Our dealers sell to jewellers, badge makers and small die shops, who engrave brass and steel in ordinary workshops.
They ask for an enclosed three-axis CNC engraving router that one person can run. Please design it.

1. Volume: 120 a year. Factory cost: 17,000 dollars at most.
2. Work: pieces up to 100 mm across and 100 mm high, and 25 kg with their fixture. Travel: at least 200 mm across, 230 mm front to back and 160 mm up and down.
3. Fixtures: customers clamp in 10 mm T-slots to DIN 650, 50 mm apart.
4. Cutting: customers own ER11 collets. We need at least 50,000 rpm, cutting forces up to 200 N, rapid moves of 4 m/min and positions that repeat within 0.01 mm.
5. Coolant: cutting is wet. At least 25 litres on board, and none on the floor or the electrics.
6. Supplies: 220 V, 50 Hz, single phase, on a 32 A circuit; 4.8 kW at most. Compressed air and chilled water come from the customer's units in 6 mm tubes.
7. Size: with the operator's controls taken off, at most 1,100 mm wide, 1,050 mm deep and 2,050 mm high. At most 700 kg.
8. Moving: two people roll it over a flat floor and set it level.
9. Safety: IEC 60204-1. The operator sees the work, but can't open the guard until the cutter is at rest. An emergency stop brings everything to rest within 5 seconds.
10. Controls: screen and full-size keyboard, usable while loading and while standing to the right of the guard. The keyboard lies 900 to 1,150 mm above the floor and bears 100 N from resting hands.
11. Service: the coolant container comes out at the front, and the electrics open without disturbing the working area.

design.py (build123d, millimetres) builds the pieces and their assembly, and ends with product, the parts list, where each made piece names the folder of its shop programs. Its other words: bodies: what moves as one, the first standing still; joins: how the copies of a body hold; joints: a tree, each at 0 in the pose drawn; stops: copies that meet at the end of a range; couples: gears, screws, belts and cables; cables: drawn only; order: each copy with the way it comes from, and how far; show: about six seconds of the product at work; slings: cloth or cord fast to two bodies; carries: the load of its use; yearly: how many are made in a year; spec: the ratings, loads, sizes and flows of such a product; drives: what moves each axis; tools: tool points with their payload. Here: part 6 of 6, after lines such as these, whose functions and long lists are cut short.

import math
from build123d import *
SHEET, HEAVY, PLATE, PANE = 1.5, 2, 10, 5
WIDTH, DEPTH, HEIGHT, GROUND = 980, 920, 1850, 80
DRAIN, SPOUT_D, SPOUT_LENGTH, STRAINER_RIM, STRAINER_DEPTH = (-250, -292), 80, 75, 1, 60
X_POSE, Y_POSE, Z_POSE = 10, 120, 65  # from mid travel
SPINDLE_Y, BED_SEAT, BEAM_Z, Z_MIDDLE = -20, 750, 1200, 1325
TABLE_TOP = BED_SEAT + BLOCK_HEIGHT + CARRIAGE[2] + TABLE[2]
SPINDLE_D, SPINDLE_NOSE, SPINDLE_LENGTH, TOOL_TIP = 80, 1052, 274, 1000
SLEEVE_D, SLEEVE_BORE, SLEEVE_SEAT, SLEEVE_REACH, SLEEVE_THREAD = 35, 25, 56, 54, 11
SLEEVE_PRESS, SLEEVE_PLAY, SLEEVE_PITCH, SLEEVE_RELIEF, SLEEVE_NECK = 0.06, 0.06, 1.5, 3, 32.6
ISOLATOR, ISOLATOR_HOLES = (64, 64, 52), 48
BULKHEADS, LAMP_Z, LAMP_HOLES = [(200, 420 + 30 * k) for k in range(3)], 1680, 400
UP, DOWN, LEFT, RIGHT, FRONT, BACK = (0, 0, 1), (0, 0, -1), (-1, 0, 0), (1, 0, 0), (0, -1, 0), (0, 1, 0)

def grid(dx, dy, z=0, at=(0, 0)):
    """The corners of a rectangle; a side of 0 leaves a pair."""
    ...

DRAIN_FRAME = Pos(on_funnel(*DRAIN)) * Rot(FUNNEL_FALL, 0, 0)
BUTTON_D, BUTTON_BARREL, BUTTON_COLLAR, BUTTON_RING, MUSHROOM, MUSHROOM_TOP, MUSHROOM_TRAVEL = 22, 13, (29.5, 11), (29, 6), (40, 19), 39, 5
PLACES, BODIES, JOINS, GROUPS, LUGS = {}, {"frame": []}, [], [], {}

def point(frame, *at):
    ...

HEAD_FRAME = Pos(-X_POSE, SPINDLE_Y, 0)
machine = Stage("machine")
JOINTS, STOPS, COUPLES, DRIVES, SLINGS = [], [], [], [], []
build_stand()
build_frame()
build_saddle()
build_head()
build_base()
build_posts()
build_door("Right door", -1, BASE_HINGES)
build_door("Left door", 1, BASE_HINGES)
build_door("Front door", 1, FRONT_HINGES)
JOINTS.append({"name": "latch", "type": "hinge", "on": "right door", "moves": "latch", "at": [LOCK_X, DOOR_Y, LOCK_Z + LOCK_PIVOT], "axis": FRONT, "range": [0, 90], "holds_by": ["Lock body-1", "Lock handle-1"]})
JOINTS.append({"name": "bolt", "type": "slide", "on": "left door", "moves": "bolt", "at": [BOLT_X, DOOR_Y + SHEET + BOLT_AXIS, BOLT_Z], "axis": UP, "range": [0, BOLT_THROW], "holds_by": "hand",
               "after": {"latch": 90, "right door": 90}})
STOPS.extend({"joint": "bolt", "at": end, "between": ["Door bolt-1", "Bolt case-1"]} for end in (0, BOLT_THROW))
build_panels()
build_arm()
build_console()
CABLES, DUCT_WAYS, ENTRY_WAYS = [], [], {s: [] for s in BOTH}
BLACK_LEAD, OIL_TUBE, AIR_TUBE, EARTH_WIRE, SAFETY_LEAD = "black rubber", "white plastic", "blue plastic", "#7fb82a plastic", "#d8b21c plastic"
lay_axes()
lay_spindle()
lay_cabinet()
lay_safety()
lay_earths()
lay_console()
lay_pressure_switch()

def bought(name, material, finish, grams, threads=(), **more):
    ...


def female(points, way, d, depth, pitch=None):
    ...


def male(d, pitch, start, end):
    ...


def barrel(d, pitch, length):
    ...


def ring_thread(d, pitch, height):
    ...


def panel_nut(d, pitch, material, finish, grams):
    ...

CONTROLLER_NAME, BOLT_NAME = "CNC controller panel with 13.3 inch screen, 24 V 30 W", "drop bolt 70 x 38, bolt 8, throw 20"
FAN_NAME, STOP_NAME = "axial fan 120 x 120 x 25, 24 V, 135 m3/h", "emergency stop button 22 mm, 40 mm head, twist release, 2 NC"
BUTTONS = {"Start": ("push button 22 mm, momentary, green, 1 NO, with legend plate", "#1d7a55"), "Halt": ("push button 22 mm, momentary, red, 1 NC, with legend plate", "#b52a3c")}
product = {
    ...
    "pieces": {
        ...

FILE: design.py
        "Mains filter": bought("mains filter 250 V 32 A", "steel", "zinc steel", 550),
        "Mounting rail": bought("top-hat rail 35 x 7.5, 500 long", "steel", "zinc steel", 175),
        **{f"{duty} breaker": bought(f"circuit breaker, 2 poles, 230 V {amps} A", "PA6 V0", "white plastic", 220) for duty, amps in (("Axis", 16), ("Control", 6))},
        "Main breaker": bought("circuit breaker with 30 mA residual current trip, type B, 2 poles, 230 V 32 A", "PA6 V0", "white plastic", 330),
        "Contactor": bought("contactor 32 A, coil 24 V, with mirror contact", "PA6 V0", "grey plastic", 380),
        "Safety relay": bought("configurable safety relay, 24 V, two channels: stop, guard, enabling and feedback inputs, delayed outputs, bus port", "PA6 V0", SAFETY_LEAD, 380),
        "Standstill monitor": bought("safety standstill relay, 24 V, senses the voltage of the spindle's windings", "PA6 V0", SAFETY_LEAD, 190),
        "Terminal block": bought("rail terminal block, 6 ways, 6 mm2, 41 A", "PA6 V0", "grey plastic", 95),
        "Earth terminal": bought("rail earth terminal block, 2 x 11 ways, 6 mm2", "PA6 V0", EARTH_WIRE, 190),
        "Lock washer": bought("toothed lock washer DIN 6798 A 4.3", "spring steel", "zinc steel", 0.14),
        "Earth lug": bought("earth ring lug M4, 6 mm2", "copper", "zinc steel", 2),
        "Board standoff": {"bought": "STANDOFF M3x10"},
        "Isolator knob": bought("lockable isolator handle 64 x 64", "PA6", "#c0281e plastic", 50),
        "Isolator": bought("main switch, 2 poles, 230 V 32 A, in a sealed housing IP65, with earth terminal", "PA6 V0", "grey plastic", 220, female(grid(ISOLATOR_HOLES, ISOLATOR_HOLES), DOWN, 4, 10)),
        "Mains gland": bought("cable gland M25 x 1.5", "PA6", "black plastic", 14, barrel(25, 1.5, 10)),
        "Mains gland nut": panel_nut(25, 1.5, "brass", "chrome", 9),
        "Bulkhead fitting": bought("push-in bulkhead union for 6 mm tube, M14 x 1", "brass", "chrome", 20, barrel(14, 1, 10)),
        "Bulkhead nut": panel_nut(14, 1, "brass", "chrome", 3.5),
        "Fan frame": bought(FAN_NAME, "pbt, glass-filled", "black plastic", 101.5),
        "Fan rotor": bought(FAN_NAME, "pbt, glass-filled, on a steel ring magnet", "dark grey plastic", 70),
        "Fan leads": bought(FAN_NAME, "copper wire in pvc", "red plastic", 0.18),
        "Fan guard": bought("stamped finger guard, 120 x 120", "steel", "zinc steel", 60),
        "Inlet grille": bought("finger guard with filter mat, 125 x 125", "ABS", "black plastic", 55),
        "Lamp": bought("LED machine lamp 24 V 10 W, IP67", "PC", "white plastic", 420, female(grid(LAMP_HOLES, 0), UP, 4, 12)),
        "Controller": bought(CONTROLLER_NAME, "aluminium", "#15181b paint", 3200),
        "Screen": bought(CONTROLLER_NAME, "PC", "#262d2e plastic", 200),
        "Stop button": bought(STOP_NAME, "pa6", "black plastic", 14, male(BUTTON_D, 1.5, [0, 0, -BUTTON_BARREL], [0, 0, -0.5])),
        "Stop button head": bought(STOP_NAME, "pa6", "#d3263a plastic", 14),
        "Stop button nut": bought(STOP_NAME, "pa6", "grey plastic", 4, female([(0, 0, -HEAVY)], UP, BUTTON_D, BUTTON_RING[1], 1.5)),
        "Stop button contacts": bought(STOP_NAME, "pa6", "grey plastic", 28),
        **{f"{duty} button": bought(name, "PA6", f"{colour} plastic", 18, barrel(BUTTON_D, 1.5, 16)) for duty, (name, colour) in BUTTONS.items()},
        **{f"{duty} button contacts": bought(name, "PA6 V0", "black plastic", 32, ring_thread(BUTTON_D, 1.5, 18)) for duty, (name, _) in BUTTONS.items()},
        "Small button": bought("panel push button 19 mm, 24 V", "stainless steel", "stainless steel", 22, barrel(19, 1, 20)),
        "Small button nut": panel_nut(19, 1, "brass", "chrome", 3),
        "Grommet": bought("rubber grommet 20 x 15 x 2", "rubber", "black rubber", 2),
        "Keyboard": bought("USB keyboard, 104 keys", "ABS", "#26282b plastic", 520),
        "Mouse": bought("USB mouse", "ABS", "#26282b plastic", 90),
        "Handwheel": bought("jog pendant with pulse wheel and enabling button, 5 V", "ABS", "black plastic", 220),
    },
    "bodies": BODIES,
    "joins": JOINS,
    "joints": JOINTS,
    "stops": STOPS,
    "couples": COUPLES,
    "slings": SLINGS,  # at the buffers the bellows have drawn out four fifths of their cloth at most
    "drives": DRIVES,
    "tools": [{"on": "Cutter-1", "at": point(HEAD_FRAME, 0, 0, TOOL_TIP), "payload_kg": 0.5}, {"on": "Table-1", "at": [0, SPINDLE_Y + Y_POSE, TABLE_TOP], "payload_kg": 25}],
    "carries": [{"on": ["Table-1"], "newtons": 250}],
    # 220 V 50 Hz, 22 A: gland, isolator, main breaker (32 A, 30 mA), filter, two contactors in series, terminal block; on to the inverter, and by the axis breaker (16 A) to the servo drives.
    # Earth: from the supply to the earth terminal, and a wire each to the electrical bay, stand, bridge, three panels, rear cover, four posts, roof, hood, head cover and console;
    # a strap from post to door, and from hood to Z guard. The motors are earthed in their leads.
    # 24 V 6.3 A: from the power supply, which the control breaker (6 A) feeds ahead of the contactors, to the interface board, the safety relay, the standstill monitor and the console.
    # X, Y and Z motors (2.8 A, 8.4 A peak): a motor lead and an encoder lead from Servo drive-1, -2 and -3; those of Z in the left conduit.
    # Z brake (24 V 0.4 A): relay K1 of the board, a contact of the safety relay and the brake output of Servo drive-3 in series, left conduit. Any one of them applies it.
    # Pump: relay K2 and the safety relay. Drawbar valve: K3 and the standstill monitor. Oiler: K4. Lamp and fan: the board's fused outlets.
    # Spindle (220 V 9 A): from the inverter, by the right conduit and the Z chain, with its two water tubes, its drawbar and purge air tubes and the coolant hose.
    # Oil: a tube from the oiler to each slide, and from its distributors to the ball nut and the four blocks. Chiller and compressor stand outside, and plug into the bulkhead fittings.
    # Six limit switches, tool setter, and the spindle's clamp and heat sensors: inputs J1 to J8 of the board, and on through the arm to the controller.
    # Air unit's pressure switch: to the inverter's fault input. Without purge air the spindle won't run, and the controller learns it on the bus.
    # Both stop buttons: two channels to the safety relay, which calls a quick stop on the bus (IEC 60204-1 category 1). After 0.15 s it applies the Z brake, and after 0.2 s it opens the
    # servo drives' torque-off leads. The inverter brakes the spindle (3.9 kJ) into the resistor in 3.3 s; after 4 s its torque-off lead opens and both contactors drop.
    # Their mirror contacts must close the feedback lead before the green button resets; the red one releases.
    # Door switch: a guard lock on the safety relay. Its solenoid is fed only when all four torque-off leads are open and the standstill monitor finds the spindle at rest.
    # With the door unlocked, spindle and pump stay off; the servo drives have torque, to jog, only while the handwheel's enabling button is held.
    "cables": CABLES,
    "order": GROUPS + machine.steps,
    "show": [
        {"move": {"Y": -230}, "seconds": 0.8},
        {"move": {"front door": 115}, "seconds": 0.9},
        {"move": {"front door": 0}, "seconds": 0.7},
        {"move": {"X": 90, "Y": -180, "Z": -150, "spindle": 720}, "seconds": 1},
        {"move": {"X": -110, "spindle": 2160}, "seconds": 1, "steady": True},
        {"move": {"Y": -60, "spindle": 3240}, "seconds": 0.7, "steady": True},
        {"move": {"X": 90, "Y": -180, "spindle": 4680}, "seconds": 1, "steady": True},
        {"move": {"X": 0, "Y": 0, "Z": 0, "spindle": 5400}, "seconds": 1},
    ],
    "spec": {"grams": 610000, "size": [None, None, HEIGHT], "volts": 220, "watts": 4800,
             "flows": [{"of": "water", "bar": 0, "in": point(DRAIN_FRAME, 0, 15, -3), "out": point(DRAIN_FRAME, 0, 0, 5 - SPOUT_LENGTH), "bore": 3}]},
}
product["pieces"]["Pivot sleeve"]["threads"] = male(SLEEVE_D, SLEEVE_PITCH, [0, 0, SLEEVE_REACH - SLEEVE_THREAD], [0, 0, SLEEVE_REACH])
